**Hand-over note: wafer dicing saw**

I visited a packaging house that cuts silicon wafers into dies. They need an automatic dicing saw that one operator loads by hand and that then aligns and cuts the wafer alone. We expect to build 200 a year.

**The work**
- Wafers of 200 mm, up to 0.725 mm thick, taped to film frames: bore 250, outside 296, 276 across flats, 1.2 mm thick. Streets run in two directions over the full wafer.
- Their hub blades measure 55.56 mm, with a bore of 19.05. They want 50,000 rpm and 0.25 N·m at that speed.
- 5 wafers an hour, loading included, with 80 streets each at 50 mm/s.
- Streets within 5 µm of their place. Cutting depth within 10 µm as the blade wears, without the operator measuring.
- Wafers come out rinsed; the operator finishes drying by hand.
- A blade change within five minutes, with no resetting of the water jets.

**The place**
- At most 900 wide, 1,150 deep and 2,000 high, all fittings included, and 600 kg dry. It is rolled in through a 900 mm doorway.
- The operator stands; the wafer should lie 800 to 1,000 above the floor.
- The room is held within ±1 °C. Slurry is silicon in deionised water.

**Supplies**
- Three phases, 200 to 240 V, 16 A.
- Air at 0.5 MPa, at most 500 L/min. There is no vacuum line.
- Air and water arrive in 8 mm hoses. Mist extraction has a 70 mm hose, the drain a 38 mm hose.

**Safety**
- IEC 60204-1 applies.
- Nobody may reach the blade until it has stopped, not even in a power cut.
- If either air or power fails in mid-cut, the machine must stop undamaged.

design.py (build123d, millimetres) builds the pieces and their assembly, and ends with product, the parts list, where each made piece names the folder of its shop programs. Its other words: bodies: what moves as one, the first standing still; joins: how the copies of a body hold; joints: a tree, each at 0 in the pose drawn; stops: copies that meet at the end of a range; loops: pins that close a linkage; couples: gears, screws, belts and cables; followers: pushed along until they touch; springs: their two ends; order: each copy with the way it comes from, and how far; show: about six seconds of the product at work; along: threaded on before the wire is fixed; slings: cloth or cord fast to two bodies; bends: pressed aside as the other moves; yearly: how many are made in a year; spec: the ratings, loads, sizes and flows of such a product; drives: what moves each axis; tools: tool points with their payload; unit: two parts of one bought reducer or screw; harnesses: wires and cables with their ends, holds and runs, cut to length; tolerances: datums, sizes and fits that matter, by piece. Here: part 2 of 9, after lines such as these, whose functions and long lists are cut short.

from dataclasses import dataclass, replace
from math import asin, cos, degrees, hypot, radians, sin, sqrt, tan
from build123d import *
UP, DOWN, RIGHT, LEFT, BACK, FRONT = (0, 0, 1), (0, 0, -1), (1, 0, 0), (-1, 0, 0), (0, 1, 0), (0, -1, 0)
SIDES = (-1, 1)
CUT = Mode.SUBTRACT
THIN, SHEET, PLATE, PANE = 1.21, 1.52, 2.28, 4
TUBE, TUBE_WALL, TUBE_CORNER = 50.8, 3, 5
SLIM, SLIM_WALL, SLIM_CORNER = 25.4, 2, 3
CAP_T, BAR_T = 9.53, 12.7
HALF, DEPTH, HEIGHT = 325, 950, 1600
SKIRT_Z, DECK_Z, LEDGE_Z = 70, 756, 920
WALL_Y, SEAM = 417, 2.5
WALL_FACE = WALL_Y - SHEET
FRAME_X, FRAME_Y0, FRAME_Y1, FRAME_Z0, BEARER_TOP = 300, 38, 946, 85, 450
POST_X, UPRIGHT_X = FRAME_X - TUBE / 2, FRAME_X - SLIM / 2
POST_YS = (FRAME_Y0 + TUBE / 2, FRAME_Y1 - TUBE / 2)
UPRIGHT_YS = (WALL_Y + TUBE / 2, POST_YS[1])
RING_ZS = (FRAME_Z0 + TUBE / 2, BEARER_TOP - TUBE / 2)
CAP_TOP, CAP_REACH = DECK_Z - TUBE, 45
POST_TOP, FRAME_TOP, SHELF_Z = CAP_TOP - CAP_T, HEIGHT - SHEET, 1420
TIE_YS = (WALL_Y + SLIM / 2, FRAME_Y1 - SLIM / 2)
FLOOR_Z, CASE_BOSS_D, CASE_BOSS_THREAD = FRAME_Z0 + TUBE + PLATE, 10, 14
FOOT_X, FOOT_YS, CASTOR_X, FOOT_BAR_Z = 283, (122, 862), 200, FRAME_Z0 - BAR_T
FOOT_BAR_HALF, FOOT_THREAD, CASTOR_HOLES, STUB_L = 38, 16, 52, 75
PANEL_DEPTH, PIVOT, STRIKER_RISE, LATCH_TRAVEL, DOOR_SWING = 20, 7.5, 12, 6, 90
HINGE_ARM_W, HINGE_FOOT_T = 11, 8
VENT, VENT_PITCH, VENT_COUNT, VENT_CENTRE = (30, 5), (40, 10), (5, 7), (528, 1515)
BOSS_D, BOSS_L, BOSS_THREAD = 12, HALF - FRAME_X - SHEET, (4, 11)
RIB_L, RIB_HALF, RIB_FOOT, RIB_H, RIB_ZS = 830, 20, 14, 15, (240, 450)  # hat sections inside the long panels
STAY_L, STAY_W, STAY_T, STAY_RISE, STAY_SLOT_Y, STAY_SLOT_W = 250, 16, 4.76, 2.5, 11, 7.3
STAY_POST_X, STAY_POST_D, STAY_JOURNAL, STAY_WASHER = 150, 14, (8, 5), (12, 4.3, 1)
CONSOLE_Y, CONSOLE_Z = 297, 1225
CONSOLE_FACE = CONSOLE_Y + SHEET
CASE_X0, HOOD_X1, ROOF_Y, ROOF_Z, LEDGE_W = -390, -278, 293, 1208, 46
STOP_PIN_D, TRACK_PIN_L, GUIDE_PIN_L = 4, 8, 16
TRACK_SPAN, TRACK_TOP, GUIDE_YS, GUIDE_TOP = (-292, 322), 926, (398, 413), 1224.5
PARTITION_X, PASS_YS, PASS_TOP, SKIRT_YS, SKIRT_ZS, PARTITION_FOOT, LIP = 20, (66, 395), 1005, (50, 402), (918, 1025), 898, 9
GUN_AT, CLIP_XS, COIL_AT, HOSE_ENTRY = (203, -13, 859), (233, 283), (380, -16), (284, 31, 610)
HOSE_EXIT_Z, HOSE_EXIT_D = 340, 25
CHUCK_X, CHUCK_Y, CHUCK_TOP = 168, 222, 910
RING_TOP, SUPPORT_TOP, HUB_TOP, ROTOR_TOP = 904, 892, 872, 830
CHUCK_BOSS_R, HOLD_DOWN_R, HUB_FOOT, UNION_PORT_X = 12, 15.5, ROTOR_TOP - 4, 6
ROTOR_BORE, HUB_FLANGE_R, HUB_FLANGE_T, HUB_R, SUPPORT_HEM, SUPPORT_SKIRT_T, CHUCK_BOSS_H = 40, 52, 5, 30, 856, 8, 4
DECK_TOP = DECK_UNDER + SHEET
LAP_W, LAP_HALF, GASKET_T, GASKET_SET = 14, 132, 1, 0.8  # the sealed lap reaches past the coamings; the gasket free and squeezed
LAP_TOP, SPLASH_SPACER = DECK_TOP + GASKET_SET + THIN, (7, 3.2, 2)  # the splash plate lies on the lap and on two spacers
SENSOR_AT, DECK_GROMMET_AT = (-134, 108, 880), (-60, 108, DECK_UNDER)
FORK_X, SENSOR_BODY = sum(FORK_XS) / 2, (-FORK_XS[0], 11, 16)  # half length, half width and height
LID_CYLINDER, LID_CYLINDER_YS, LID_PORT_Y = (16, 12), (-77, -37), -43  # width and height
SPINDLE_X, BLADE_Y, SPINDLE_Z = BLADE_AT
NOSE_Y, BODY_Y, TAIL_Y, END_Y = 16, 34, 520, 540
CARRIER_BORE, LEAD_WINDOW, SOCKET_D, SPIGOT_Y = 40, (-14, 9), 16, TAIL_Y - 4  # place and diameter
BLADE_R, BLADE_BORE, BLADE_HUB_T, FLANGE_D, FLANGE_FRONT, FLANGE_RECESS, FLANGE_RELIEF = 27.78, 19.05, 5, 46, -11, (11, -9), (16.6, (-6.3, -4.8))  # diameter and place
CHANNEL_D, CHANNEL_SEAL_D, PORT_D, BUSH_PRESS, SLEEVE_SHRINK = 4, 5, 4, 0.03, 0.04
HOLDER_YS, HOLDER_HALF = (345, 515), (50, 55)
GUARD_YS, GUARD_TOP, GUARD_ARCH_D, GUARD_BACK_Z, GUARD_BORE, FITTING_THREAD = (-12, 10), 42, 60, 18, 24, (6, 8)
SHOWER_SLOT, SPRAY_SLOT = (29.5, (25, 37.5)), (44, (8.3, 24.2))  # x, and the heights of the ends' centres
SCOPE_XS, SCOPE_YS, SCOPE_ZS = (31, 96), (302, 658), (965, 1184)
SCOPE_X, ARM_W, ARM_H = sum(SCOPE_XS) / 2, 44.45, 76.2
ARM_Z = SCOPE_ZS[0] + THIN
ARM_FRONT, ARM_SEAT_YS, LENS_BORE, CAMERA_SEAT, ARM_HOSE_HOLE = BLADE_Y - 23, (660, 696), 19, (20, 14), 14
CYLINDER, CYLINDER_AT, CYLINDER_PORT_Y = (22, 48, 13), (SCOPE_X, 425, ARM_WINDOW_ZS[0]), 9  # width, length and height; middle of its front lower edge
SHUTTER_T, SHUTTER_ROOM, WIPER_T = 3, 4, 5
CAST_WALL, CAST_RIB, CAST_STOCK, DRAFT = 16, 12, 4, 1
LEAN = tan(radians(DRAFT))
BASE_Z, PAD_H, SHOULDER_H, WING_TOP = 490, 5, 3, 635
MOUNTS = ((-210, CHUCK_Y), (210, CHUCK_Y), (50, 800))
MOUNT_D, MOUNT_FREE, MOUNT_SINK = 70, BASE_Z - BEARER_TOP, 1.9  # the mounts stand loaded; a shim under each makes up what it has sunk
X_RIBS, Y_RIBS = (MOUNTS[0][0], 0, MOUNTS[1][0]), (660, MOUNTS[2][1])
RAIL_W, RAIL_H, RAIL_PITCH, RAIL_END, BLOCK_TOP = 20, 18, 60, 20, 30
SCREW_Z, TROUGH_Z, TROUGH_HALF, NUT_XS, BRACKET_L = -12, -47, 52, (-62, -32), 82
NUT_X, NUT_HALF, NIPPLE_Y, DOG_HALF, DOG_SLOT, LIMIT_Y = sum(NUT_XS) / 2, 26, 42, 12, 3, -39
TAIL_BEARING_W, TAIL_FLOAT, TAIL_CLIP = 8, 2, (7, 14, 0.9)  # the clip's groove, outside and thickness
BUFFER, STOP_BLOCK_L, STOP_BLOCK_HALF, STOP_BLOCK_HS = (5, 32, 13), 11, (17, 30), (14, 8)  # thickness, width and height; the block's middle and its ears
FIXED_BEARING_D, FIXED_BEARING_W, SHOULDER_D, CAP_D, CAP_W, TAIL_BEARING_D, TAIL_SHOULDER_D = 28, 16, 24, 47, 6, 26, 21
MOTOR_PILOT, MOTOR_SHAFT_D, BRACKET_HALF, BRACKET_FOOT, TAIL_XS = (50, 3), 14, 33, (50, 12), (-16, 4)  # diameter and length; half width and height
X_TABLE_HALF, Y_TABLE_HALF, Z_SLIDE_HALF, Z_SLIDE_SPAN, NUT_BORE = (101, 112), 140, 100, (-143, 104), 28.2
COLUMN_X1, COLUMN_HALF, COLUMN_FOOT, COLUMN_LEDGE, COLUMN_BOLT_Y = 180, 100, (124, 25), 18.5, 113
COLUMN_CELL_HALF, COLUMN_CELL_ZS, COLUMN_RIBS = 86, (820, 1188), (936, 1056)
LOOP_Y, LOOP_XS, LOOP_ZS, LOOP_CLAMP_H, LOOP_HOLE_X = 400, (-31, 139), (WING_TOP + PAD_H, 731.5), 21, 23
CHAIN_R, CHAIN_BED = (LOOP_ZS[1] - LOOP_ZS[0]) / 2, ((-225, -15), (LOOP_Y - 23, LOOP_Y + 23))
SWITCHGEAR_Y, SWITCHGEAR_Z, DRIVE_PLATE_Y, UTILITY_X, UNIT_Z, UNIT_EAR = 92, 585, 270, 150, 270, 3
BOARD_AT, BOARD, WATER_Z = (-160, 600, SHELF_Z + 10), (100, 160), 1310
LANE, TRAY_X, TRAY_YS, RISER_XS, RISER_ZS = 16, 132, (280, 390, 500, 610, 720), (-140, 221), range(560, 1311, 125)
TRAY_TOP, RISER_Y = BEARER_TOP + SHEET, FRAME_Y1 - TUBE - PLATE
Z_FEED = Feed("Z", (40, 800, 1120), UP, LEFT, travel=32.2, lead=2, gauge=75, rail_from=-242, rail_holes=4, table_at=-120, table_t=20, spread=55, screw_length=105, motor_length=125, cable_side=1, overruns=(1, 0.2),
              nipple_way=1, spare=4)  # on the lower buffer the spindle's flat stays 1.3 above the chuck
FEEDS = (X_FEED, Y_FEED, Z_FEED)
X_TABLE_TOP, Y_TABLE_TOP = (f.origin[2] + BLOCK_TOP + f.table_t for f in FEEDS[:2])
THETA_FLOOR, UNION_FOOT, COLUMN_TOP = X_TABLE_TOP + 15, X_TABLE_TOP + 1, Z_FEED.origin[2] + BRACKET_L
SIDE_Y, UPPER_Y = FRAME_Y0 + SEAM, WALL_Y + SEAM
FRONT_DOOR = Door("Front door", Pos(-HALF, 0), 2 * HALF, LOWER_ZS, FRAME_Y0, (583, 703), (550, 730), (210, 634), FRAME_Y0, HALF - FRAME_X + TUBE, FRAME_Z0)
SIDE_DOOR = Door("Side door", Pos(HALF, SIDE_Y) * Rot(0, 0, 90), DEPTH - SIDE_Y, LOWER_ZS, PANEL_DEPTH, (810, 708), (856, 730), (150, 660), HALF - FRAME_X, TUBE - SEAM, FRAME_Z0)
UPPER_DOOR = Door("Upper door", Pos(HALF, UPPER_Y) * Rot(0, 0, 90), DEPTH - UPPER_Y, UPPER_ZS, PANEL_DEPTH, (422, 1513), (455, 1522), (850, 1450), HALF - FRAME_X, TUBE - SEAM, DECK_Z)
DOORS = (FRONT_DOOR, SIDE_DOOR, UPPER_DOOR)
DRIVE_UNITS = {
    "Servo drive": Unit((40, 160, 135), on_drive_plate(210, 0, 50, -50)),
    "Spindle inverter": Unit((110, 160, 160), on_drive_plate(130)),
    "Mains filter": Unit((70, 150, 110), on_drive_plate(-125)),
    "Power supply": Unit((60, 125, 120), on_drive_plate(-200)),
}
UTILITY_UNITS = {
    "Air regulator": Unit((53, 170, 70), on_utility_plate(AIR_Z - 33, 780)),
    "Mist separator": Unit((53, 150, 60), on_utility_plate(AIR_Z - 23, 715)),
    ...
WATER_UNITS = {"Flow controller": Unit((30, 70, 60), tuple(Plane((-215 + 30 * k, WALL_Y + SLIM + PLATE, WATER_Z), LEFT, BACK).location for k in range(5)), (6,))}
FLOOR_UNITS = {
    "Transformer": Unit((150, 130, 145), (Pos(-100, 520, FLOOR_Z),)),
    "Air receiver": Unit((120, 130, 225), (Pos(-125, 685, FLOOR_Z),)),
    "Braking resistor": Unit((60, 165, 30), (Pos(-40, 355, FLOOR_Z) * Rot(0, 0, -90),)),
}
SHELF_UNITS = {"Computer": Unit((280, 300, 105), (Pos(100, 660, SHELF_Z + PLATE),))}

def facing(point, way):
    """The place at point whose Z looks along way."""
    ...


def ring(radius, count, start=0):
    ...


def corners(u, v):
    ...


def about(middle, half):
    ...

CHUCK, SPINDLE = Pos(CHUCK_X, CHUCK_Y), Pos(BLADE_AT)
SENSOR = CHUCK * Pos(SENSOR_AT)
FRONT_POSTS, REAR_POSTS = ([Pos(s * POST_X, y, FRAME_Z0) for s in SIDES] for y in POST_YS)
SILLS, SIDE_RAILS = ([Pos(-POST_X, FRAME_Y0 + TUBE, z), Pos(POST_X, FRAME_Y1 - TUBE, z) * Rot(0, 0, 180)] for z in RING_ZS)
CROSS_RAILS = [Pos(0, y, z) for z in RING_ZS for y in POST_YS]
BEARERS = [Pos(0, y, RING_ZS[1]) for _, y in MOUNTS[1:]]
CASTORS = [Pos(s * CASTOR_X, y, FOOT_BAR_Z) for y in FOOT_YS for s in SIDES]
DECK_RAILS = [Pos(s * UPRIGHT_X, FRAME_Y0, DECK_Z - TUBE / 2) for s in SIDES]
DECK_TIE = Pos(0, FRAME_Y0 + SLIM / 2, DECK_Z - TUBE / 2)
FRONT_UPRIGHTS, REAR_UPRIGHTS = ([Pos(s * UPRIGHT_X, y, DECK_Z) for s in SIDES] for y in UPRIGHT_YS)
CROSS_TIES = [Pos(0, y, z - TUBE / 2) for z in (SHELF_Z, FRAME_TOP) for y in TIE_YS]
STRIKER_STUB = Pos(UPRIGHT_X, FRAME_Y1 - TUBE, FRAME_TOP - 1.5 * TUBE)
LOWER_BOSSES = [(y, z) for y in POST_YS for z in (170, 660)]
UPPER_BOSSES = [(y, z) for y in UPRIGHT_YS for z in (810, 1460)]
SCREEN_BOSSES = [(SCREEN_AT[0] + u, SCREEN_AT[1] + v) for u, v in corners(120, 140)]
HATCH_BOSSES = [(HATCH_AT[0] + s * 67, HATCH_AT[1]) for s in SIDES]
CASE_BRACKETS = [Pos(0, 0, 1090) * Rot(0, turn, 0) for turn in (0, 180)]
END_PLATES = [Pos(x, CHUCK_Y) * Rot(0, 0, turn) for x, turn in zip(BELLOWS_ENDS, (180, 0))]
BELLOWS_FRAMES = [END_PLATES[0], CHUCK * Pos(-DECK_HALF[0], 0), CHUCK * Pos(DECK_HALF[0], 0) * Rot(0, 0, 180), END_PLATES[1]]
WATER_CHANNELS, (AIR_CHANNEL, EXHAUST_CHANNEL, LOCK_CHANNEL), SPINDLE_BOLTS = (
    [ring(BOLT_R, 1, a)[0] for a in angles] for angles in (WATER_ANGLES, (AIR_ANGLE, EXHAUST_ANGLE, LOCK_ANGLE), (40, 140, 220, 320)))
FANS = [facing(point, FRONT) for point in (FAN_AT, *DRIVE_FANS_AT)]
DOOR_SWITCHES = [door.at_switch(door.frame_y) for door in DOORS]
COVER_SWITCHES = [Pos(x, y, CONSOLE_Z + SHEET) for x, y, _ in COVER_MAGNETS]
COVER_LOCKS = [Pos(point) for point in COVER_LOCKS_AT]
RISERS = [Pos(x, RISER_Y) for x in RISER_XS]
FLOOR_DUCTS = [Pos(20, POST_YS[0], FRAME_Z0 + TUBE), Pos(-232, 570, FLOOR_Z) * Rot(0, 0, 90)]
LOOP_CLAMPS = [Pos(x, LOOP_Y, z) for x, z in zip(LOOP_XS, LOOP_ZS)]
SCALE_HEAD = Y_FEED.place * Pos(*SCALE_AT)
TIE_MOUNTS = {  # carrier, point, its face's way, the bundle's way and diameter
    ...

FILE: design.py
    "mains down": ("Side rail-1", (TUBE - FRAME_X, 630, RING_ZS[1]), RIGHT, UP, 16),
    "rear post": ("Rear post-2", (POST_X, FRAME_Y1 - TUBE, 580), FRONT, UP, 3),
    "wet 1": ("Side rail-2", (FRAME_X - TUBE, 560, RING_ZS[1]), LEFT, UP, 14),
    "wet 2": ("Deck rail-2", (FRAME_X - SLIM, 560, DECK_Z - TUBE / 2), LEFT, UP, 14),
    **{f"wet {k}": ("Front upright-2", (UPRIGHT_X, WALL_Y + TUBE, z), BACK, UP, 8) for k, z in ((3, 980), (4, 1250))},
    "wet 5": ("Cross tie-1", (100, WALL_Y + SLIM, SHELF_Z - 35), BACK, RIGHT, 8),
    "case earth": ("Front upright-2", (FRAME_X - SLIM, UPRIGHT_YS[0], 1265), LEFT, UP, 3.7),
    **{f"console {side}": ("Console-1", (s * (HALF - SHEET), 365, 1360), (-s, 0, 0), UP, 5) for side, s in zip(("left", "right"), SIDES)},
    "base": ("Base-1", (105, Y_RIBS[0] + CAST_RIB / 2 + 85 * LEAN, BASE_Z - CAST_STOCK + 85), (0, 1, -LEAN), (0, LEAN, 1), 6),
    "column cell": ("Column-1", (COLUMN_X1 - 55, Z_FEED.origin[1] + COLUMN_CELL_HALF - 55 * LEAN, 1115), (LEAN, -1, 0), UP, 5),
}
LOOM_DS, LOOM_RISE = (20, 10), 7  # the spindle's and the Z motor's moving loops
LOOM_CLAMPS = {  # copy, place and bore of the screwed clamp at each end of a loop
    "z slide": ("Loom clamp-1", Pos(0, 860, 1100), LOOM_DS[0]), "shelf 1": ("Loom clamp-2", Pos(0, 780, SHELF_Z) * Rot(0, 180, 0), LOOM_DS[0]),
    "column": ("Small loom clamp-1", Pos(112, 830, COLUMN_TOP), LOOM_DS[1]), "shelf 2": ("Small loom clamp-2", Pos(112, 760, SHELF_Z) * Rot(0, 180, 0), LOOM_DS[1]),
}
MOUNT_H, EARTH_BOSS_H, LUG_T = 5, 9, 0.8
RAIL_UNITS = {"Circuit breaker": (-170, 54, 85, 68), "Contactor": (-110, 45, 80, 72), "Safety relay": (-65, 23, 95, 72), "Circuit protector": (-25, 36, 85, 68),
              "Terminal strip": (63, 106, 55, 42), "DC protector": (146, 54, 70, 68), "Axis relay": (187, 23, 95, 72)}


# Screws: head diameter and height, pitch and clearance hole by thread
HEADS = {"Cap": {3: (5.5, 3), 4: (7, 4), 5: (8.5, 5), 6: (10, 6), 8: (13, 8), 12: (18, 12)}, "Button": {3: (5.7, 1.65), 4: (7.6, 2.2)}, "Sunk": {3: (6.72, 1.86)}}
STANDARDS = {"Cap": "ISO4762", "Button": "ISO7380", "Sunk": "ISO10642"}
PITCH = {3: 0.5, 4: 0.7, 5: 0.8, 6: 1, 8: 1.25, 12: 1.75, 16: 2}
CLEARANCE = {3: 3.4, 4: 4.5, 5: 5.5, 6: 6.6, 8: 9, 12: 13.5}
RIVET_NUT_D, RIVET_NUT_L = {3: 5, 4: 6, 5: 7}, {3: 7, 4: 8, 5: 10}  # as set
CLINCH_NUTS, CLINCH_SHANK = {3: (4.2, 6.3, 1.5), 4: (5.4, 7.9, 2)}, 0.9  # hole, outside and height
STUD_HOLE, PIN_SEAT = 4.6, STOP_PIN_D - 0.1  # the second grips a grooved pin in acetal


@dataclass(frozen=True)
class Fixing:
    """Like screws. Each place lies under a head; the shank passes grip before its thread bites. A thin wall has a nut."""
    head: str
    d: int
    length: int
    grip: float
    places: tuple
    nut: str = ""
    wall: float = 0

    @property
    def name(self):
        return f"{self.head} screw M{self.d}x{self.length}"

    @property
    def nut_name(self):
        return f"{self.nut} nut M{self.d}"

    @property
    def hole(self):
        return RIVET_NUT_D[self.d] if self.nut == "Rivet" else CLINCH_NUTS[self.d][0] if self.nut else self.d

    def in_tube(self):
        return replace(self, nut="Rivet", wall=0)

    def in_sheet(self, wall):
        return replace(self, nut="Clinch", wall=wall)

    def at(self, *places):
        return replace(self, places=tuple(place * seat for place in places for seat in self.places))

    def seen_from(self, place):
        return self.at(place.inverse())


def fixing(head, d, length, way, grip, seats):
    return Fixing(head, d, length, grip, tuple(facing(seat, -Vector(way)) for seat in seats))


def rail_fixing(feed):
    return fixing("Cap", 5, 20, DOWN, 9.5, [(RAIL_END + k * RAIL_PITCH, 0, 9.5) for k in range(feed.rail_holes)])


def hinge_fixing(door):
    return fixing("Cap", 4, 16, LEFT, HINGE_FOOT_T, [(door.post_x + HINGE_FOOT_T, door.frame_y + SLIM / 2 + s * 4.5, BAR_T / 2) for s in SIDES]).in_tube()


def hinge_places(door):
    return [door.place * Pos(0, 0, z) for z in door.hinge_zs]


def striker_fixing(door):
    return fixing("Cap", 5, 8, FRONT, SLIM_WALL, [(0, door.frame_y + SLIM_WALL, STRIKER_RISE)])


def stay_fixing(door):
    place, collar = door.stay_post
    grip = collar + STAY_JOURNAL[1] + STAY_WASHER[2]
    return fixing("Cap", 4, 20 if door is UPPER_DOOR else 25, DOWN, grip, [(0, 0, grip)]).at(place).in_tube()


def ear_fixing(unit):
    return fixing("Cap", 4, 8, DOWN, UNIT_EAR, [(0, s * (unit.size[1] / 2 + 7), UNIT_EAR) for s in SIDES])


def units_fixing(units):
    return Fixing("Cap", 4, 8, UNIT_EAR, sum((ear_fixing(unit).at(*unit.places).places for unit in units.values()), ())).in_sheet(PLATE)


def rear_fixing(x, zs):
    return fixing("Button", 4, 12, FRONT, SHEET, [(s * x, FRAME_Y1 + SHEET, z) for s in SIDES for z in zs]).in_tube()


# Fixings of frame and cabinet
CASTOR_SCREWS = fixing("Cap", 6, 12, UP, 3, [(u, v, -3) for u, v in corners(CASTOR_HOLES / 2, CASTOR_HOLES / 2)])
DECK_SCREWS = fixing("Cap", 8, 12, DOWN, SLIM_WALL, [(s * UPRIGHT_X, y, CAP_TOP + SLIM_WALL) for s in SIDES for y in (POST_YS[0], POST_YS[1] - CAP_REACH)])
MOUNT_SCREWS = fixing("Cap", 12, 20, UP, TUBE_WALL, [(x, y, BEARER_TOP - TUBE_WALL) for x, y in MOUNTS])
BASE_SCREWS = fixing("Cap", 12, 120, DOWN, 106, [(x, y, BASE_Z + 106) for x, y in MOUNTS])
FLOOR_SCREWS = fixing("Button", 4, 12, DOWN, PLATE, [(s * POST_X, y, FLOOR_Z) for s in SIDES for y in (180, 492, 804)]).in_tube()
DRIVE_PLATE_SCREWS = fixing("Cap", 4, 8, DOWN, PLATE, [(x, DRIVE_PLATE_Y + 30, FLOOR_Z + PLATE) for x in (-200, 0, 200)]).in_sheet(PLATE)
UTILITY_PLATE_SCREWS = fixing("Cap", 4, 8, DOWN, PLATE, [(UTILITY_X - 30, y, FLOOR_Z + PLATE) for y in (450, 620, 790)]).in_sheet(PLATE)
DRIP_TRAY_SCREWS = fixing("Button", 4, 8, LEFT, SHEET, [(UTILITY_X + SHEET, y, FLOOR_Z + 32) for y in (835, 885)]).in_sheet(PLATE)
WATER_PLATE_SCREWS = fixing("Button", 4, 12, FRONT, PLATE, [(x, WALL_Y + SLIM + PLATE, SHELF_Z - TUBE / 2) for x in (-210, -100)]).in_tube()
SWITCHGEAR_SCREWS = fixing("Button", 4, 12, BACK, PLATE, [(s * 262, FRAME_Y0 - PLATE, SWITCHGEAR_Z - 30 + e * 65) for s in SIDES for e in SIDES]).in_tube()
DIN_RAIL_SCREWS = fixing("Button", 4, 8, DOWN, 1, [(s * 215, 0, 1) for s in SIDES]).in_sheet(PLATE)
DUCT_SCREWS = fixing("Button", 4, 8, DOWN, 2, [(s * 180, 0, 2) for s in SIDES]).in_sheet(PLATE)
DIN_RAIL, *WIRE_DUCTS = (Plane((x, SWITCHGEAR_Y, SWITCHGEAR_Z + rise), RIGHT, FRONT).location for x, rise in ((0, 0), (5, -90), (5, 90)))
SHELF_SCREWS = fixing("Button", 4, 12, DOWN, PLATE, [(x, y, SHELF_Z + PLATE) for y in TIE_YS for x in (-230, 0, 230)]).in_tube()
ROOF_SCREWS = fixing("Button", 4, 12, DOWN, SHEET, [(x, y, HEIGHT) for y in TIE_YS for x in (-230, 0, 230)]).in_tube()
REAR_SCREWS = (rear_fixing(POST_X, (105, 240)), rear_fixing(POST_X, (285, 670)), rear_fixing(UPRIGHT_X, (780, 980)), rear_fixing(UPRIGHT_X, (1025, 1300, 1575)))
LOWER_LEFT_SCREWS, UPPER_LEFT_SCREWS = (fixing("Button", 4, 8, RIGHT, SHEET, [(-HALF, y, z) for y, z in bosses]) for bosses in (LOWER_BOSSES, UPPER_BOSSES))
CONSOLE_SCREWS = fixing("Cap", 5, 12, FRONT, SLIM_WALL, [(s * UPRIGHT_X, WALL_Y + SLIM_WALL, (CONSOLE_Z + HEIGHT) / 2 + e * 105) for s in SIDES for e in SIDES]).in_tube()
SCREEN_SCREWS, HATCH_SCREWS = (fixing("Button", 4, 8, FRONT, SHEET, [(x, CONSOLE_FACE + BOSS_L + SHEET, z) for x, z in bosses]) for bosses in (SCREEN_BOSSES, HATCH_BOSSES))
FAN_SCREWS = fixing("Button", 4, 12, UP, SHEET, [(u, v, -SHEET) for u, v in corners(41.25, 41.25)])
STAY_RUNNER = fixing("Cap", 4, 6, UP, 0, [(STAY_L, 0, 0)])  # its head runs in the door's slot
BOARD_SCREWS = fixing("Button", 3, 6, DOWN, 1.6, [(u, v, 1.6) for u, v in corners(BOARD[0] / 2 - 5, BOARD[1] / 2 - 5)])
SWITCH_SCREWS = fixing("Cap", 3, 8, DOWN, 4.5, [(s * 11, 0, 4.5) for s in SIDES])
COVER_LOCK_SCREWS = fixing("Cap", 3, 8, DOWN, 4.5, [(s * 17, 0, 4.5) for s in SIDES]).in_sheet(SHEET)
TRAY_SCREWS = fixing("Button", 4, 12, DOWN, SHEET, [(TRAY_X + s * 24, y, TRAY_TOP) for _, y in MOUNTS[1:] for s in SIDES]).in_tube()
RISER_FOOT_SCREWS = fixing("Button", 4, 12, BACK, PLATE, [(s * 16, 0, RING_ZS[1]) for s in SIDES]).in_tube()
RISER_HEAD_SCREWS = fixing("Button", 4, 8, DOWN, PLATE, [(s * 14, 15, SHELF_Z + PLATE) for s in SIDES]).in_sheet(PLATE)

# Fixings of the water case
CASE_SCREWS = fixing("Cap", 5, 12, RIGHT, PLATE, [(FRAME_X - SLIM - PLATE, UPRIGHT_YS[0], s * 70) for s in SIDES])
TRACK_SCREWS = fixing("Sunk", 3, 10, DOWN, TRACK_TOP - LEDGE_Z, [(x, 38.5, TRACK_TOP) for x in (-250, -70, 110, 290)]).in_sheet(SHEET)
GUIDE_SCREWS = fixing("Sunk", 3, 20, DOWN, GUIDE_TOP - ROOF_Z, [(x, 409, GUIDE_TOP) for x in (-250, -70, 110, 290)]).in_sheet(SHEET)
SKIRT_SCREWS = fixing("Button", 3, 6, RIGHT, SHEET, [(PARTITION_X - SHEET, y, (PASS_TOP + SKIRT_ZS[1]) / 2) for y in (145, 305)]).in_sheet(SHEET)
SPINDLE_PLATE_SCREWS = fixing("Button", 3, 10, BACK, SHEET + SHUTTER_ROOM, [(SPINDLE_X + s * u, WALL_FACE - SHUTTER_ROOM - SHEET, z) for s in SIDES for u, z in ((39, 1075), (59, 887))]).in_sheet(SHEET)
SCOPE_GUIDE_SCREWS = fixing("Button", 3, 10, BACK, SHEET + GASKET_SET, [(x, WALL_FACE, z) for x in (11, 150) for z in (838, 914, 990, 1100)])
BELLOWS_SCREWS = fixing("Button", 3, 6, DOWN, THIN + GASKET_SET, [(9, y, LAP_TOP) for y in (-120, 0, 120)]).in_sheet(SHEET)

# Fixings of a feed axis
BLOCK_SCREWS = fixing("Cap", 5, 20, DOWN, 14, [(u, v, BLOCK_TOP + 14) for u, v in corners(18, 16)])
BRACKET_SCREWS = fixing("Cap", 6, 25, DOWN, BRACKET_FOOT[1], [(x, s * 42, TROUGH_Z + BRACKET_FOOT[1]) for x in about(BRACKET_L / 2, 27) for s in SIDES])
TAIL_SCREWS = fixing("Cap", 6, 25, DOWN, BRACKET_FOOT[1], [(sum(TAIL_XS) / 2, s * 30, TROUGH_Z + BRACKET_FOOT[1]) for s in SIDES])
STOP_BLOCK_SCREWS = fixing("Cap", 6, 20, DOWN, STOP_BLOCK_HS[1], [(BUFFER[0] + STOP_BLOCK_L / 2, s * 24, STOP_BLOCK_HS[1]) for s in SIDES])
BEARING_CAP_SCREWS = fixing("Cap", 4, 25, RIGHT, 18, [(FIXED_BEARING_W - 18, u, SCREW_Z + v) for u, v in ring(19, 4, 45)])
MOTOR_SCREWS = fixing("Cap", 5, 16, LEFT, 7, [(BRACKET_L + 7, u, SCREW_Z + v) for u, v in ring(35, 4, 45)])
NUT_SCREWS = fixing("Cap", 5, 20, LEFT, 10, [(NUT_XS[1] + 10, u, SCREW_Z + v) for u, v in corners(19 * cos(radians(30)), 19 * sin(radians(30)))])
NUT_BRACKET_SCREWS = fixing("Cap", 6, 25, DOWN, 13, [(NUT_X + u, v, BLOCK_TOP + 13) for u, v in corners(8, 18)])

COLUMN_SCREWS = fixing("Cap", 8, 40, DOWN, COLUMN_FOOT[1], [(x, Z_FEED.origin[1] + s * COLUMN_BOLT_Y, Y_TABLE_TOP + COLUMN_FOOT[1]) for x in (55, 110, 160) for s in SIDES])
DOG_SCREWS = fixing("Button", 3, 8, BACK, SHEET, [(NUT_X + s * 6, -NUT_HALF - SHEET, 8) for s in SIDES])
LIMIT_SCREWS = fixing("Button", 3, 8, DOWN, 2, [(s * 9.5, 0, 2) for s in SIDES])
SCALE_HEAD_SCREWS = fixing("Cap", 3, 8, DOWN, 3, [(s * 19.5, 0, 3) for s in SIDES])
LOOP_CLAMP_SCREWS = fixing("Cap", 3, 8, DOWN, 3, [(0, s * 14.5, 3) for s in SIDES])
LOOP_BRACKET_SCREWS = fixing("Cap", 4, 12, FRONT, PLATE, [(x, CHUCK_Y + X_TABLE_HALF[1] + PLATE, 703) for x in (95, 110)])
LOOM_SCREWS = fixing("Button", 4, 12, DOWN, 4, [(0, s * 15, 4) for s in SIDES])
SHELF_LOOM_SCREWS = fixing("Sunk", 3, 8, UP, PLATE, [(0, s * 23, -PLATE) for s in SIDES])  # flush under the computer
BASE_EARTH_SCREW = fixing("Cap", 5, 12, DOWN, LUG_T, [(CHAIN_BED[0][0] + 10, LOOP_Y + 17, LOOP_ZS[0] + LUG_T)])

# Fixings about the chuck's axis
THETA_HOUSING_SCREWS = fixing("Cap", 6, 25, DOWN, 15, [(x, y, THETA_FLOOR) for x, y in ring(91, 4, 45)])
THETA_MOTOR_SCREWS = fixing("Cap", 6, 20, UP, 8, [(x, y, THETA_FLOOR - 8) for x, y in ring(60, 4, 45)])
HUB_SCREWS = fixing("Cap", 5, 12, DOWN, HUB_FLANGE_T, [(x, y, ROTOR_TOP + HUB_FLANGE_T) for x, y in ring(38, 6)])
STEM_SCREWS = fixing("Cap", 4, 20, DOWN, 14, [(x, y, HUB_FOOT + 14) for x, y in ring(13, 3, 60)])
SUPPORT_SCREWS = fixing("Cap", 5, 20, DOWN, 12, [(x, y, HUB_TOP + 12) for x, y in ring(23, 4, 45)])
FRAME_RING_SCREWS = fixing("Cap", 4, 8, UP, 3, [(x, y, SUPPORT_TOP + 1) for x, y in ring(112, 6)])
TABLE_COVER_SCREWS = fixing("Button", 4, 8, DOWN, SHEET, [(x, y, DECK_TOP) for x, y in ring(78, 4)])
SPLASH_SCREWS = fixing("Button", 3, 8, DOWN, LAP_TOP + THIN - DECK_TOP, [(-64, s * 131, LAP_TOP + THIN) for s in SIDES]).in_sheet(SHEET)
SENSOR_BRACKET_SCREWS = fixing("Button", 3, 6, DOWN, PLATE, [(-82, SENSOR_AT[1] + s * 6, DECK_TOP + PLATE) for s in SIDES]).in_sheet(SHEET)
SENSOR_SCREWS = fixing("Button", 3, 8, UP, PLATE, [(s * 7, 0, -PLATE) for s in SIDES])
LID_CYLINDER_SCREWS = fixing("Button", 3, 8, UP, PLATE, [(FORK_X + s * 4.5, sum(LID_CYLINDER_YS) / 2 - s * 12, -PLATE) for s in SIDES])

# Fixings about the blade's centre, and of the microscope
NOSE_SCREWS = fixing("Cap", 4, 20, BACK, 13, [(x, BODY_Y - 13, z) for x, z in SPINDLE_BOLTS])
END_CAP_SCREWS = fixing("Cap", 4, 20, FRONT, 13, [(x, TAIL_Y + 13, z) for x, z in SPINDLE_BOLTS])
SPINDLE_EARTH_SCREW = fixing("Button", 3, 6, BACK, LUG_T, [(-6, SPIGOT_Y - LUG_T, -12)])
FLANGE_SCREW = fixing("Cap", 5, 12, BACK, 3, [(0, FLANGE_RECESS[1], 0)])
SADDLE_SCREWS = fixing("Cap", 8, 40, RIGHT, 26, [(HOLDER_HALF[0] - 26, y, s * 45) for y in (390, 470) for s in SIDES])
CLAMP_SCREWS = fixing("Cap", 8, 40, RIGHT, 24, [(-24, y, s * 45) for y in (362, 498) for s in SIDES])
GUARD_BACK_SCREWS = fixing("Cap", 3, 8, BACK, 3, [(x, NOSE_Y - 3, z) for x, z in ring(27, 4)[:3]])
GUARD_SCREWS = fixing("Cap", 3, 25, BACK, 19, [(x, GUARD_YS[1] - 19, z) for x, z in ((-26, 25), (18.5, 33))])
SHOWER_SCREWS = fixing("Cap", 3, 25, BACK, 19, [(SHOWER_SLOT[0], GUARD_YS[1] - 19, z) for z in (25, 33)])
SPRAY_SCREWS = fixing("Cap", 3, 16, BACK, 9, [(SPRAY_SLOT[0], GUARD_YS[0] - 9, z) for z in (8.5, 17)])
THUMB_SCREW = fixing("Cap", 4, 30, BACK, 24, [(-46, GUARD_YS[1] - 24, 32)])
ARM_SCREWS = fixing("Cap", 6, 55, LEFT, 43, [(53, sum(ARM_SEAT_YS) / 2 + u, ARM_Z + ARM_H / 2 + v) for u, v in corners(9, 24)])
LENS_HOOD_SCREWS = fixing("Cap", 3, 16, UP, 8 + THIN, [(SCOPE_X + s * 16.5, BLADE_Y, SCOPE_ZS[0] - 8) for s in SIDES])
CYLINDER_SCREWS = fixing("Cap", 3, 16, UP, 10, [(s * 7, CYLINDER[1] / 2 + s * 16, -10) for s in SIDES])
SCOPE_COVER_SCREWS = fixing("Button", 3, 8, UP, THIN, [(SCOPE_X + s * 12, SCOPE_YS[1] - 7, SCOPE_ZS[0]) for s in SIDES])

# The screws of the feed axes, chuck, spindle and guard go in with threadlocker
SCREWS = {
    "castors": CASTOR_SCREWS.at(*CASTORS), "deck": DECK_SCREWS, "mounts": MOUNT_SCREWS, "base": BASE_SCREWS, "floor": FLOOR_SCREWS,
    "drive plate": DRIVE_PLATE_SCREWS, "utility plate": UTILITY_PLATE_SCREWS, "switchgear": SWITCHGEAR_SCREWS,
    "din rail": DIN_RAIL_SCREWS.at(DIN_RAIL), "ducts": DUCT_SCREWS.at(*WIRE_DUCTS), "front duct": replace(DUCT_SCREWS, length=12).at(FLOOR_DUCTS[0]).in_tube(), "side duct": DUCT_SCREWS.at(FLOOR_DUCTS[1]),
    "tray": TRAY_SCREWS, "riser feet": RISER_FOOT_SCREWS.at(*RISERS), "riser heads": RISER_HEAD_SCREWS.at(*RISERS), "cover switches": SWITCH_SCREWS.at(*COVER_SWITCHES).in_sheet(SHEET),
    "drive units": units_fixing(DRIVE_UNITS), "utility units": units_fixing(UTILITY_UNITS), "floor units": units_fixing(FLOOR_UNITS), "shelf units": units_fixing(SHELF_UNITS),
    "water units": units_fixing(WATER_UNITS), "water plate": WATER_PLATE_SCREWS, "drip tray": DRIP_TRAY_SCREWS,
    "shelf": SHELF_SCREWS, "roof": ROOF_SCREWS, "lower left": LOWER_LEFT_SCREWS, "upper left": UPPER_LEFT_SCREWS, "console": CONSOLE_SCREWS, "screen": SCREEN_SCREWS, "hatch": HATCH_SCREWS,
    "fan": FAN_SCREWS.at(FANS[0]), "drive fans": FAN_SCREWS.at(*FANS[1:]), "board": BOARD_SCREWS.at(Pos(BOARD_AT)), "cover lock": COVER_LOCK_SCREWS.at(*COVER_LOCKS),
    **dict(zip(("inlet panel", "lower rear", "duct panel", "upper rear"), REAR_SCREWS)),
    **{f"{door.name} hinges": hinge_fixing(door).at(*hinge_places(door)) for door in DOORS},
    **{f"{door.name} striker": striker_fixing(door).at(door.latch_place) for door in DOORS},
    **{f"{door.name} switch": replace(SWITCH_SCREWS, length=12).at(place).in_tube() for door, place in zip(DOORS, DOOR_SWITCHES)},
    **{f"{door.name} stay": stay_fixing(door) for door in DOORS},
    **{f"{door.name} runner": STAY_RUNNER.at(door.place * door.stay) for door in DOORS},
    "case right": CASE_SCREWS.at(CASE_BRACKETS[0]), "case left": CASE_SCREWS.at(CASE_BRACKETS[1]),
    "track": TRACK_SCREWS, "guide": GUIDE_SCREWS, "skirt": SKIRT_SCREWS, "spindle plate": SPINDLE_PLATE_SCREWS, "scope guide": SCOPE_GUIDE_SCREWS,
    "bellows on case": BELLOWS_SCREWS.at(*END_PLATES), "bellows on table": BELLOWS_SCREWS.at(*BELLOWS_FRAMES[1:3]),
    **{f"{f.name} rails": rail_fixing(f).at(*f.rails).at(f.place) for f in FEEDS},
    **{f"{f.name} blocks": BLOCK_SCREWS.at(*f.blocks).at(f.place) for f in FEEDS},
    **{f"{f.name} limits": LIMIT_SCREWS.at(*f.limits).at(f.place) for f in FEEDS},
    **{f"{f.name} stops": STOP_BLOCK_SCREWS.at(*f.buffers).at(f.place) for f in FEEDS},
    **{f"{f.name} tail": TAIL_SCREWS.at(f.place * Pos(-f.screw_length, 0)) for f in FEEDS[:2]},
    **{f"{f.name} {key}": screws.at(f.place) for f in FEEDS
       for key, screws in (("bracket", BRACKET_SCREWS), ("cap", BEARING_CAP_SCREWS), ("motor", MOTOR_SCREWS), ("nut", NUT_SCREWS), ("nut bracket", NUT_BRACKET_SCREWS), ("dog", DOG_SCREWS))},
    "scale head": SCALE_HEAD_SCREWS.at(SCALE_HEAD), "loop bracket": LOOP_BRACKET_SCREWS, "loop on base": LOOP_CLAMP_SCREWS.at(LOOP_CLAMPS[0]), "loop on table": LOOP_CLAMP_SCREWS.at(LOOP_CLAMPS[1]).in_sheet(PLATE),
    "column": COLUMN_SCREWS, "arm": ARM_SCREWS, "scope cover": SCOPE_COVER_SCREWS, "sensor": SENSOR_SCREWS.at(SENSOR), "lid cylinder": LID_CYLINDER_SCREWS.at(SENSOR),
    "lens hood": LENS_HOOD_SCREWS, "cylinder": CYLINDER_SCREWS.at(Pos(CYLINDER_AT)), "base earth": BASE_EARTH_SCREW,
    **{f"{name} loom": LOOM_SCREWS.at(LOOM_CLAMPS[name][1]) for name in ("z slide", "column")}, "shelf looms": SHELF_LOOM_SCREWS.at(LOOM_CLAMPS["shelf 1"][1], LOOM_CLAMPS["shelf 2"][1]),
    **{key: screws.at(CHUCK) for key, screws in (
        ("theta housing", THETA_HOUSING_SCREWS), ("theta motor", THETA_MOTOR_SCREWS), ("hub", HUB_SCREWS), ("stem", STEM_SCREWS), ("support", SUPPORT_SCREWS), ("frame ring", FRAME_RING_SCREWS),
        ("table cover", TABLE_COVER_SCREWS), ("splash", SPLASH_SCREWS), ("sensor bracket", SENSOR_BRACKET_SCREWS))},
    **{key: screws.at(SPINDLE) for key, screws in (
        ("nose", NOSE_SCREWS), ("end cap", END_CAP_SCREWS), ("spindle earth", SPINDLE_EARTH_SCREW), ("saddle", SADDLE_SCREWS), ("clamp", CLAMP_SCREWS),
        ("guard back", GUARD_BACK_SCREWS), ("guard", GUARD_SCREWS), ("shower", SHOWER_SCREWS), ("spray", SPRAY_SCREWS))},
}


# Features, used inside BuildPart

def block(xs, ys, zs, mode=Mode.ADD):
    with Locations((sum(xs) / 2, sum(ys) / 2, sum(zs) / 2)):
        Box(abs(xs[1] - xs[0]), abs(ys[1] - ys[0]), abs(zs[1] - zs[0]), mode=mode)


def rounds(places, d, zs, mode=Mode.ADD):
    with Locations(*[place * Pos(0, 0, sum(zs) / 2) for place in places]):
        Cylinder(d / 2, abs(zs[1] - zs[0]), mode=mode)


def rods(points, way, d, length):
    rounds([facing(point, way) for point in points], d, (0, length))


def holes(points, way, d, depth):
    rounds([facing(point, way) for point in points], d, (0, depth), CUT)


def clear(screws, sink=0):
    """Clearance holes, countersunk or counterbored sink deep."""
    head_d, head_h = HEADS[screws.head][screws.d]
    rounds(screws.places, CLEARANCE[screws.d], (-screws.grip, 0), CUT)
    if sink:
        rounds(screws.places, head_d + 1, (0, sink), CUT)
    if screws.head == "Sunk":
        with Locations(*[place * Pos(0, 0, -head_h / 2) for place in screws.places]):
            Cone(screws.d / 2, head_d / 2, head_h, mode=CUT)


def tap(screws):
    """Tapped holes, or plain ones for the screws' nuts."""
    rounds(screws.places, screws.hole, (-screws.length - 3 * PITCH[screws.d], -screws.grip), CUT)


def outline(points):
    """A face through (u, v), or (u, v, radius) at a rounded corner."""
    area = sum(a[0] * b[1] - b[0] * a[1] for a, b in zip(points, points[1:] + points[:1]))
    with BuildSketch(mode=Mode.PRIVATE) as sketch:
        Polygon(*[p[:2] for p in points[::1 if area > 0 else -1]], align=None)
        for u, v, radius in (p for p in points if len(p) == 3):
            fillet(sketch.vertices().sort_by_distance((u, v, 0))[0], radius)
    return sketch.sketch


def oblong(us, vs, radius=None):
    return [(u, v, radius) if radius else (u, v) for u, v in ((us[0], vs[0]), (us[1], vs[0]), (us[1], vs[1]), (us[0], vs[1]))]


def mirrored(half):
    """An outline from its right half."""
    return half + [(-u, *rest) for u, *rest in half[::-1]]


def slot(between, width):
    with BuildSketch(mode=Mode.PRIVATE) as sketch:
        SlotCenterToCenter(between, width, rotation=90)
    return sketch.sketch


def prism(axis, shape, span, mode=Mode.ADD):
    """Extrudes an outline or sketch along X (drawn in y, z), Y (x, z) or Z (x, y)."""
    plane, way = {"X": (Plane.YZ, RIGHT), "Y": (Plane.XZ, BACK), "Z": (Plane.XY, UP)}[axis]
    face = outline(shape) if isinstance(shape, list) else shape
    extrude(Pos(Vector(way) * min(span)) * (plane * face), abs(span[1] - span[0]), dir=way, mode=mode)


def turned(profile, axis="Z", mode=Mode.ADD):
    """Revolves (radius, height) about Z, or (radius, y) about Y."""
    plane, line = {"Z": (Plane.XZ, Axis.Z), "Y": (Plane.XY, Axis.Y)}[axis]
    revolve(plane * outline(profile), line, mode=mode)


def drafted(place, shape, height, crown=0, mode=Mode.ADD):
    """A cast form that narrows along the place's Z, its far edges rounded by crown."""
    with BuildPart(mode=Mode.PRIVATE) as form:
        extrude(outline(shape), height, taper=DRAFT)
        if crown:
            fillet(form.faces().sort_by(Axis.Z)[-1].edges(), crown)
    add(place * form.part, mode=mode)


def hexagon(across, zs, mode=Mode.ADD):
    prism("Z", ring(across / 2 / cos(radians(30)), 6), zs, mode)


def beside(line, distance):
    """The line's corners, moved to its left."""
    ways = [(Vector(b[:2]) - Vector(a[:2])).normalized() for a, b in zip(line, line[1:])]
    normals = [Vector(-w.Y, w.X) for w in (ways[0], *ways, ways[-1])]
    moved = [Vector(p[:2]) + (m + n) * (distance / (1 + m.dot(n))) for p, m, n in zip(line, normals, normals[1:])]
    return [(p.X, p.Y) for p in moved]


def sheet_section(line, t):
    """Sheet that lies to the left of the line. It is bent at an inner radius of one thickness, unless a corner names the line's own."""
    other, near, far = beside(line, t), [], []
    for before, corner, after, opposite in zip(line, line[1:], line[2:], other[1:]):
        a, b, c = (Vector(point[:2]) for point in (before, corner, after))
        left = (b - a).cross(c - b).Z > 0
        radius = corner[2] if len(corner) == 3 else (1 + left) * t
        near.append((*corner[:2], radius))
        far.append((*opposite, radius - t if left else radius + t))
    return outline([line[0], *near, line[-1], other[-1], *far[::-1], other[0]])


def folded(axis, line, span, t):
    prism(axis, sheet_section(line, t), span)


def flange(a, b, up, depth, t, setback=(0, 0), ear=0):
    """Folds the edge a to b of a sheet's outer face toward up; the sheet lies to the left, seen from up. Ears close the corners."""
    a, b, up = Vector(a), Vector(b), Vector(up)
    along, length = (b - a).normalized(), (b - a).length
    plane = Plane(a, up.cross(along), along)
    extrude(plane * outline(oblong((0, 2 * t), (0, t))), length, mode=CUT)
    extrude(plane.offset(setback[0]) * sheet_section([(0, depth), (0, 0), (3 * t, 0)], t), length - sum(setback))
    if ear:
        extrude(plane.offset(setback[0] - ear) * outline(oblong((0, t), (2 * t, depth))), length - sum(setback) + 2 * ear)


def tray(plane, us, vs, depth_u, depth_v):
    """A panel with four flanges toward the plane's Z; those at the ends of u overlap the others."""
    rim = [plane.from_local_coords(p) for p in oblong(us, vs)]
    extrude(plane * outline(oblong(us, vs)), SHEET)
    for k, (depth, ear) in enumerate(2 * [(depth_v, SHEET - 0.25), (depth_u, 2 * SHEET)]):
        flange(rim[k], rim[(k + 1) % 4], plane.z_dir, depth, SHEET, (2 * SHEET, 2 * SHEET), ear)


def box_tube(axis, width, height, span):
    wall, corner = (TUBE_WALL, TUBE_CORNER) if width == height else (SLIM_WALL, SLIM_CORNER)
    prism(axis, oblong(about(0, width / 2), about(0, height / 2), corner), span)
    prism(axis, oblong(about(0, width / 2 - wall), about(0, height / 2 - wall), corner - wall), span, CUT)


def sleeve(outer, inner, span, axis="Z"):
    turned(oblong((inner / 2, outer / 2), span), axis)


def vents(axis, centre, count, span):
    with BuildSketch(mode=Mode.PRIVATE) as slots:
        with Locations(centre), GridLocations(*VENT_PITCH, *count):
            SlotOverall(*VENT)
    prism(axis, slots.sketch, span, CUT)


def pipe(path, outer, inner=0):
    with BuildSketch(Plane(path @ 0, z_dir=path % 0), mode=Mode.PRIVATE) as section:
        Circle(outer / 2)
        if inner:
            Circle(inner / 2, mode=CUT)
    sweep(section.sketch, path)


def bent_path(points, radius):
    with BuildLine(mode=Mode.PRIVATE) as path:
        FilletPolyline(*points, radius=radius)
    return path.wire()


# Standard parts

def make_screw(head, d, length):
    head_d, head_h = HEADS[head][d]
    r, big, tip = d / 2, head_d / 2, min(0.12 * d, 0.6)
    crown = {"Cap": [(r, 0), (big, 0), (big, 0.9 * head_h), (0.9 * big, head_h), (0, head_h)],
             "Button": [(r, 0), (big, 0), (big, 0.15 * head_h), (0.9 * big, 0.4 * head_h), (0.41 * big, head_h), (0, head_h)],
             "Sunk": [(r, -head_h), (big, 0), (0, 0)]}[head]
    top = crown[-1][1]
    with BuildPart() as p:
        turned([(0, -length), (r - tip, -length), (r, tip - length), *crown])
        hexagon((0.8 if head == "Cap" else 0.62) * d, (top - 0.55 * head_h, top), CUT)
    return p.part


def make_grub_screw(d):
    with BuildPart() as p:
        turned([(0, -d), (0.38 * d, -d), (d / 2, -0.88 * d), (d / 2, 0), (0, 0)])
        hexagon(d / 2, (-0.39 * d, 0), CUT)
    return p.part


def make_nut(d, across, height):
    with BuildPart() as p:
        hexagon(across, (0, height))
        holes([(0, 0, 0)], UP, d, height)
    return p.part


def make_pin(d, length):
    with BuildPart() as p:
        rods([(0, 0, 0)], UP, d, length)
    return p.part


def make_weld_stud():
    with BuildPart() as p:
        turned([(0, 0), (2.25, 0), (2.25, 0.8), (1.5, 0.8), (1.5, 8), (0, 8)])
    return p.part


def make_ring(outer, inner, length):
    with BuildPart() as p:
        sleeve(outer, inner, (0, length))
    return p.part


def make_clinch_nut(d):
    shank, outside, height = CLINCH_NUTS[d]
    with BuildPart() as p:
        sleeve(outside, d, (0, height))
        sleeve(shank, d, (-CLINCH_SHANK, 0))
    return p.part


def make_rivet_nut(d):
    with BuildPart() as p:
        sleeve(RIVET_NUT_D[d], d, (0, RIVET_NUT_L[d]))  # without its flush head and the bulge behind the wall
    return p.part


def make_e_clip():
    groove, outside, thickness = TAIL_CLIP
    with BuildPart() as p:
        sleeve(outside, groove, (0, thickness))
        prism("Z", [(0, -0.42 * groove), (outside / 2, -0.48 * groove), (outside / 2, 0.48 * groove), (0, 0.42 * groove)], (0, thickness), CUT)
    return p.part


def make_o_ring(bore=CHANNEL_SEAL_D, stretch=0):
    """A cord of 1 round a bore, or round two that are stretch apart."""
    with BuildPart() as p:
        if stretch:
            pipe(slot(stretch, bore + 1.3).wire(), 1)
        else:
            Torus(bore / 2 + 0.5, 0.5)
    return p.part


# Lower frame: welded square tube

def make_left_post():
    with BuildPart() as p:
        box_tube("Z", TUBE, TUBE, (0, POST_TOP - FRAME_Z0))
        for key in ("switchgear", "Front door hinges"):
            tap(SCREWS[key].seen_from(FRONT_POSTS[0]))
    return p.part


def make_right_post():
    with BuildPart() as p:
        box_tube("Z", TUBE, TUBE, (0, POST_TOP - FRAME_Z0))
        for key in ("switchgear", "Side door hinges"):
            tap(SCREWS[key].seen_from(FRONT_POSTS[1]))
        holes([(HOSE_ENTRY[0] - POST_X, -TUBE / 2, HOSE_ENTRY[2] - FRAME_Z0)], BACK, 10, TUBE / 2)
        holes([(0, TUBE / 2, HOSE_EXIT_Z - FRAME_Z0)], FRONT, HOSE_EXIT_D, TUBE / 2)  # the gun's hose runs down inside the post
    return p.part


def make_rear_post():
    with BuildPart() as p:
        box_tube("Z", TUBE, TUBE, (0, POST_TOP - FRAME_Z0))
        for screws in REAR_SCREWS[:2]:
            tap(screws.seen_from(REAR_POSTS[0]))
    return p.part


def make_sill():
    with BuildPart() as p:
        box_tube("Y", TUBE, TUBE, (0, FRAME_Y1 - FRAME_Y0 - 2 * TUBE))
        for key in ("floor", "Side door stay"):
            tap(SCREWS[key].seen_from(SILLS[1]))
        holes([(POST_X - FOOT_X, y - FRAME_Y0 - TUBE, -TUBE / 2) for y in FOOT_YS], UP, 18, TUBE_WALL)
    return p.part


def make_side_rail():
    with BuildPart() as p:
        box_tube("Y", TUBE, TUBE, (0, FRAME_Y1 - FRAME_Y0 - 2 * TUBE))
    return p.part

def make_cross_rail():
    with BuildPart() as p:
        box_tube("X", TUBE, TUBE, about(0, FRAME_X - TUBE))
        for key in ("front duct", "Front door stay"):
            tap(SCREWS[key].seen_from(CROSS_RAILS[0]))
        tap(SCREWS["riser feet"].seen_from(CROSS_RAILS[3]))
    return p.part


def make_bearer():
    with BuildPart() as p:
        box_tube("X", TUBE, TUBE, about(0, FRAME_X - TUBE))
        for place in BEARERS:
            clear(MOUNT_SCREWS.seen_from(place), sink=TUBE)
        tap(TRAY_SCREWS.seen_from(BEARERS[0]))
    return p.part


def post_cap(reach):
    prism("Z", oblong(about(0, TUBE / 2), (-TUBE / 2 - reach, TUBE / 2), TUBE_CORNER), (0, CAP_T))
    holes([(s * (UPRIGHT_X - POST_X), -reach, 0) for s in SIDES], UP, 8, CAP_T)


def make_front_cap():
    with BuildPart() as p:
        post_cap(0)
    return p.part


def make_rear_cap():
    with BuildPart() as p:
        post_cap(CAP_REACH)
    return p.part


def make_foot_bar():
    with BuildPart() as p:
        prism("Z", oblong(about(0, FRAME_X + 2), about(0, FOOT_BAR_HALF), 5), (0, BAR_T))
        holes([(s * FOOT_X, 0, 0) for s in SIDES], UP, FOOT_THREAD, BAR_T)
        holes([(s * CASTOR_X + u, v, 0) for s in SIDES for u, v in corners(CASTOR_HOLES / 2, CASTOR_HOLES / 2)], UP, 6, BAR_T)
    return p.part


def make_levelling_foot():
    with BuildPart() as p:
        turned([(0, 0), (32, 0), (32, 5, 2), (27, 11, 4), (13, 16), (11, 24), (8, 24), (8, 105), (0, 105)])
    return p.part


def make_castor_fork():
    with BuildPart() as p:
        prism("Z", oblong(about(0, 34), about(0, 34), 6), (-3, 0))
        rods([(0, 0, -3)], DOWN, 48, 9)
        prism("X", [(-20, -12), (20, -12), (24, -49, 5), (8, -49, 5)], about(0, 16))
        block(about(0, 13), (-30, 30), (-50, -15), CUT)
        rods([(-16, 16, -42)], RIGHT, 8, 32)
        clear(CASTOR_SCREWS)
    return p.part


def make_machine_mount():
    r, top = MOUNT_D / 2, MOUNT_FREE - MOUNT_SINK
    with BuildPart() as p:
        turned([(0, 0), (r, 0), (r, 4), (r - 4, 8), (r - 4, top - 8), (r, top - 4), (r, top), (0, top)])
        holes([(0, 0, 0), (0, 0, top - 18)], UP, 12, 18)
    return p.part


def make_mount_shim():
    with BuildPart() as p:
        prism("Z", oblong(about(0, MOUNT_D / 2), about(0, MOUNT_D / 2), 10), (0, MOUNT_SINK))
        holes([(0, 0, 0)], UP, CLEARANCE[MOUNT_SCREWS.d], MOUNT_SINK)
    return p.part


# Upper frame: welded rectangular tube, bolted on the posts

def make_deck_rail():
    with BuildPart() as p:
        box_tube("Y", SLIM, TUBE, (0, FRAME_Y1 - FRAME_Y0))
        clear(DECK_SCREWS.seen_from(DECK_RAILS[1]), sink=TUBE)
        clear(SCREWS["Side door striker"].seen_from(DECK_RAILS[1]), sink=SLIM)
        for key in ("Side door switch", "Upper door stay"):
            tap(SCREWS[key].seen_from(DECK_RAILS[1]))
    return p.part


def make_deck_tie():
    with BuildPart() as p:
        box_tube("X", SLIM, TUBE, about(0, FRAME_X - SLIM))
        clear(SCREWS["Front door striker"].seen_from(DECK_TIE), sink=SLIM)
        tap(SCREWS["Front door switch"].seen_from(DECK_TIE))
    return p.part


def make_front_upright():
    with BuildPart() as p:
        box_tube("Z", SLIM, TUBE, (0, FRAME_TOP - DECK_Z))
        clear(CONSOLE_SCREWS.seen_from(FRONT_UPRIGHTS[1]), sink=TUBE)
        rounds(SCREWS["case right"].seen_from(FRONT_UPRIGHTS[1]).places, CASE_BOSS_D, (-PLATE - SLIM, -PLATE), CUT)
        tap(SCREWS["Upper door hinges"].seen_from(FRONT_UPRIGHTS[1]))
    return p.part


def make_rear_upright():
    with BuildPart() as p:
        box_tube("Z", SLIM, TUBE, (0, FRAME_TOP - DECK_Z))
        for screws in REAR_SCREWS[2:]:
            tap(screws.seen_from(REAR_UPRIGHTS[0]))
    return p.part


def make_top_rail():
    with BuildPart() as p:
        box_tube("Y", SLIM, TUBE, (0, FRAME_Y1 - WALL_Y - 2 * TUBE))
    return p.part


def make_cross_tie():
    with BuildPart() as p:
        box_tube("X", SLIM, TUBE, about(0, FRAME_X - SLIM))
        for screws in (SHELF_SCREWS, WATER_PLATE_SCREWS):
            tap(screws.seen_from(CROSS_TIES[0]))
    return p.part


def make_striker_stub():
    with BuildPart() as p:
        box_tube("Y", SLIM, TUBE, (-STUB_L, 0))
        clear(SCREWS["Upper door striker"].seen_from(STRIKER_STUB), sink=SLIM)
        tap(SCREWS["Upper door switch"].seen_from(STRIKER_STUB))
    return p.part


def make_panel_boss():
    with BuildPart() as p:
        rods([(0, 0, 0)], UP, BOSS_D, BOSS_L)
        chamfer(p.edges().sort_by(Axis.Z)[-1], 0.5)
        holes([(0, 0, BOSS_L)], DOWN, *BOSS_THREAD)
    return p.part


def make_case_boss():
    """Passes both walls of an upright and takes a screw of the water case."""
    r = CASE_BOSS_D / 2 - 0.05
    with BuildPart() as p:
        turned([(0, 0), (r, 0), (r, -SLIM), (6, -SLIM), (6, -SLIM - 2), (0, -SLIM - 2)])
        holes([(0, 0, 0)], DOWN, CASE_SCREWS.d, CASE_BOSS_THREAD)
    return p.part


# Doors and panels

def door_leaf(door):
    tray(Plane((0, 0, 0), LEFT, BACK), (-door.width, 0), door.zs, door.depth, PANEL_DEPTH)
    block(about(door.latch[0], 9.1), (0, SHEET), about(door.latch[1], 20.1), CUT)
    head_r = HEADS[STAY_RUNNER.head][STAY_RUNNER.d][0] / 2
    when_shut = (door.stay * Pos(STAY_L, 0)).position.X
    when_open = sqrt(STAY_L ** 2 - (STAY_POST_X - STAY_SLOT_Y) ** 2) - door.stay.position.Y + 2 * PIVOT
    prism("Z", oblong((when_open - head_r, when_shut + head_r + 2), about(STAY_SLOT_Y, STAY_SLOT_W / 2), 3), about(door.zs[0], SHEET), CUT)  # its end stops the open door


def make_front_door():
    with BuildPart() as p:
        door_leaf(FRONT_DOOR)
        prism("X", oblong((HOSE_ENTRY[1] - 6, FRAME_Y0 + 6), about(HOSE_ENTRY[2], 6), 4), about(FRONT_DOOR.width, 3), CUT)
    return p.part


def make_side_door():
    with BuildPart() as p:
        door_leaf(SIDE_DOOR)
    return p.part


def make_upper_door():
    with BuildPart() as p:
        door_leaf(UPPER_DOOR)
        vents("Y", (VENT_CENTRE[0] - UPPER_Y, VENT_CENTRE[1]), VENT_COUNT, (0, SHEET))
    return p.part


def make_panel_rib():
    with BuildPart() as p:
        folded("X", mirrored([(-RIB_HALF - RIB_FOOT, 0), (-RIB_HALF, 0), (-RIB_HALF, RIB_H - THIN)]), about(0, RIB_L / 2), THIN)
    return p.part


def hinge_arm(door):
    """Reaches round the post into the door's corner."""
    (near, far), back, end, eye = about(PIVOT, HINGE_ARM_W / 2), door.post_x + HINGE_FOOT_T, door.frame_y + SLIM, HINGE_ARM_W / 2 - 0.1
    prism("Z", [(near, near, eye), (back, near, 4), (back, end), (door.post_x, end), (door.post_x, far, 3), (near, far, eye)], (0, BAR_T))
    holes([(PIVOT, PIVOT, 0)], UP, 5, BAR_T)
    clear(hinge_fixing(door))


def make_front_hinge_arm():
    with BuildPart() as p:
        hinge_arm(FRONT_DOOR)
    return p.part


def make_side_hinge_arm():
    with BuildPart() as p:
        hinge_arm(SIDE_DOOR)
    return p.part
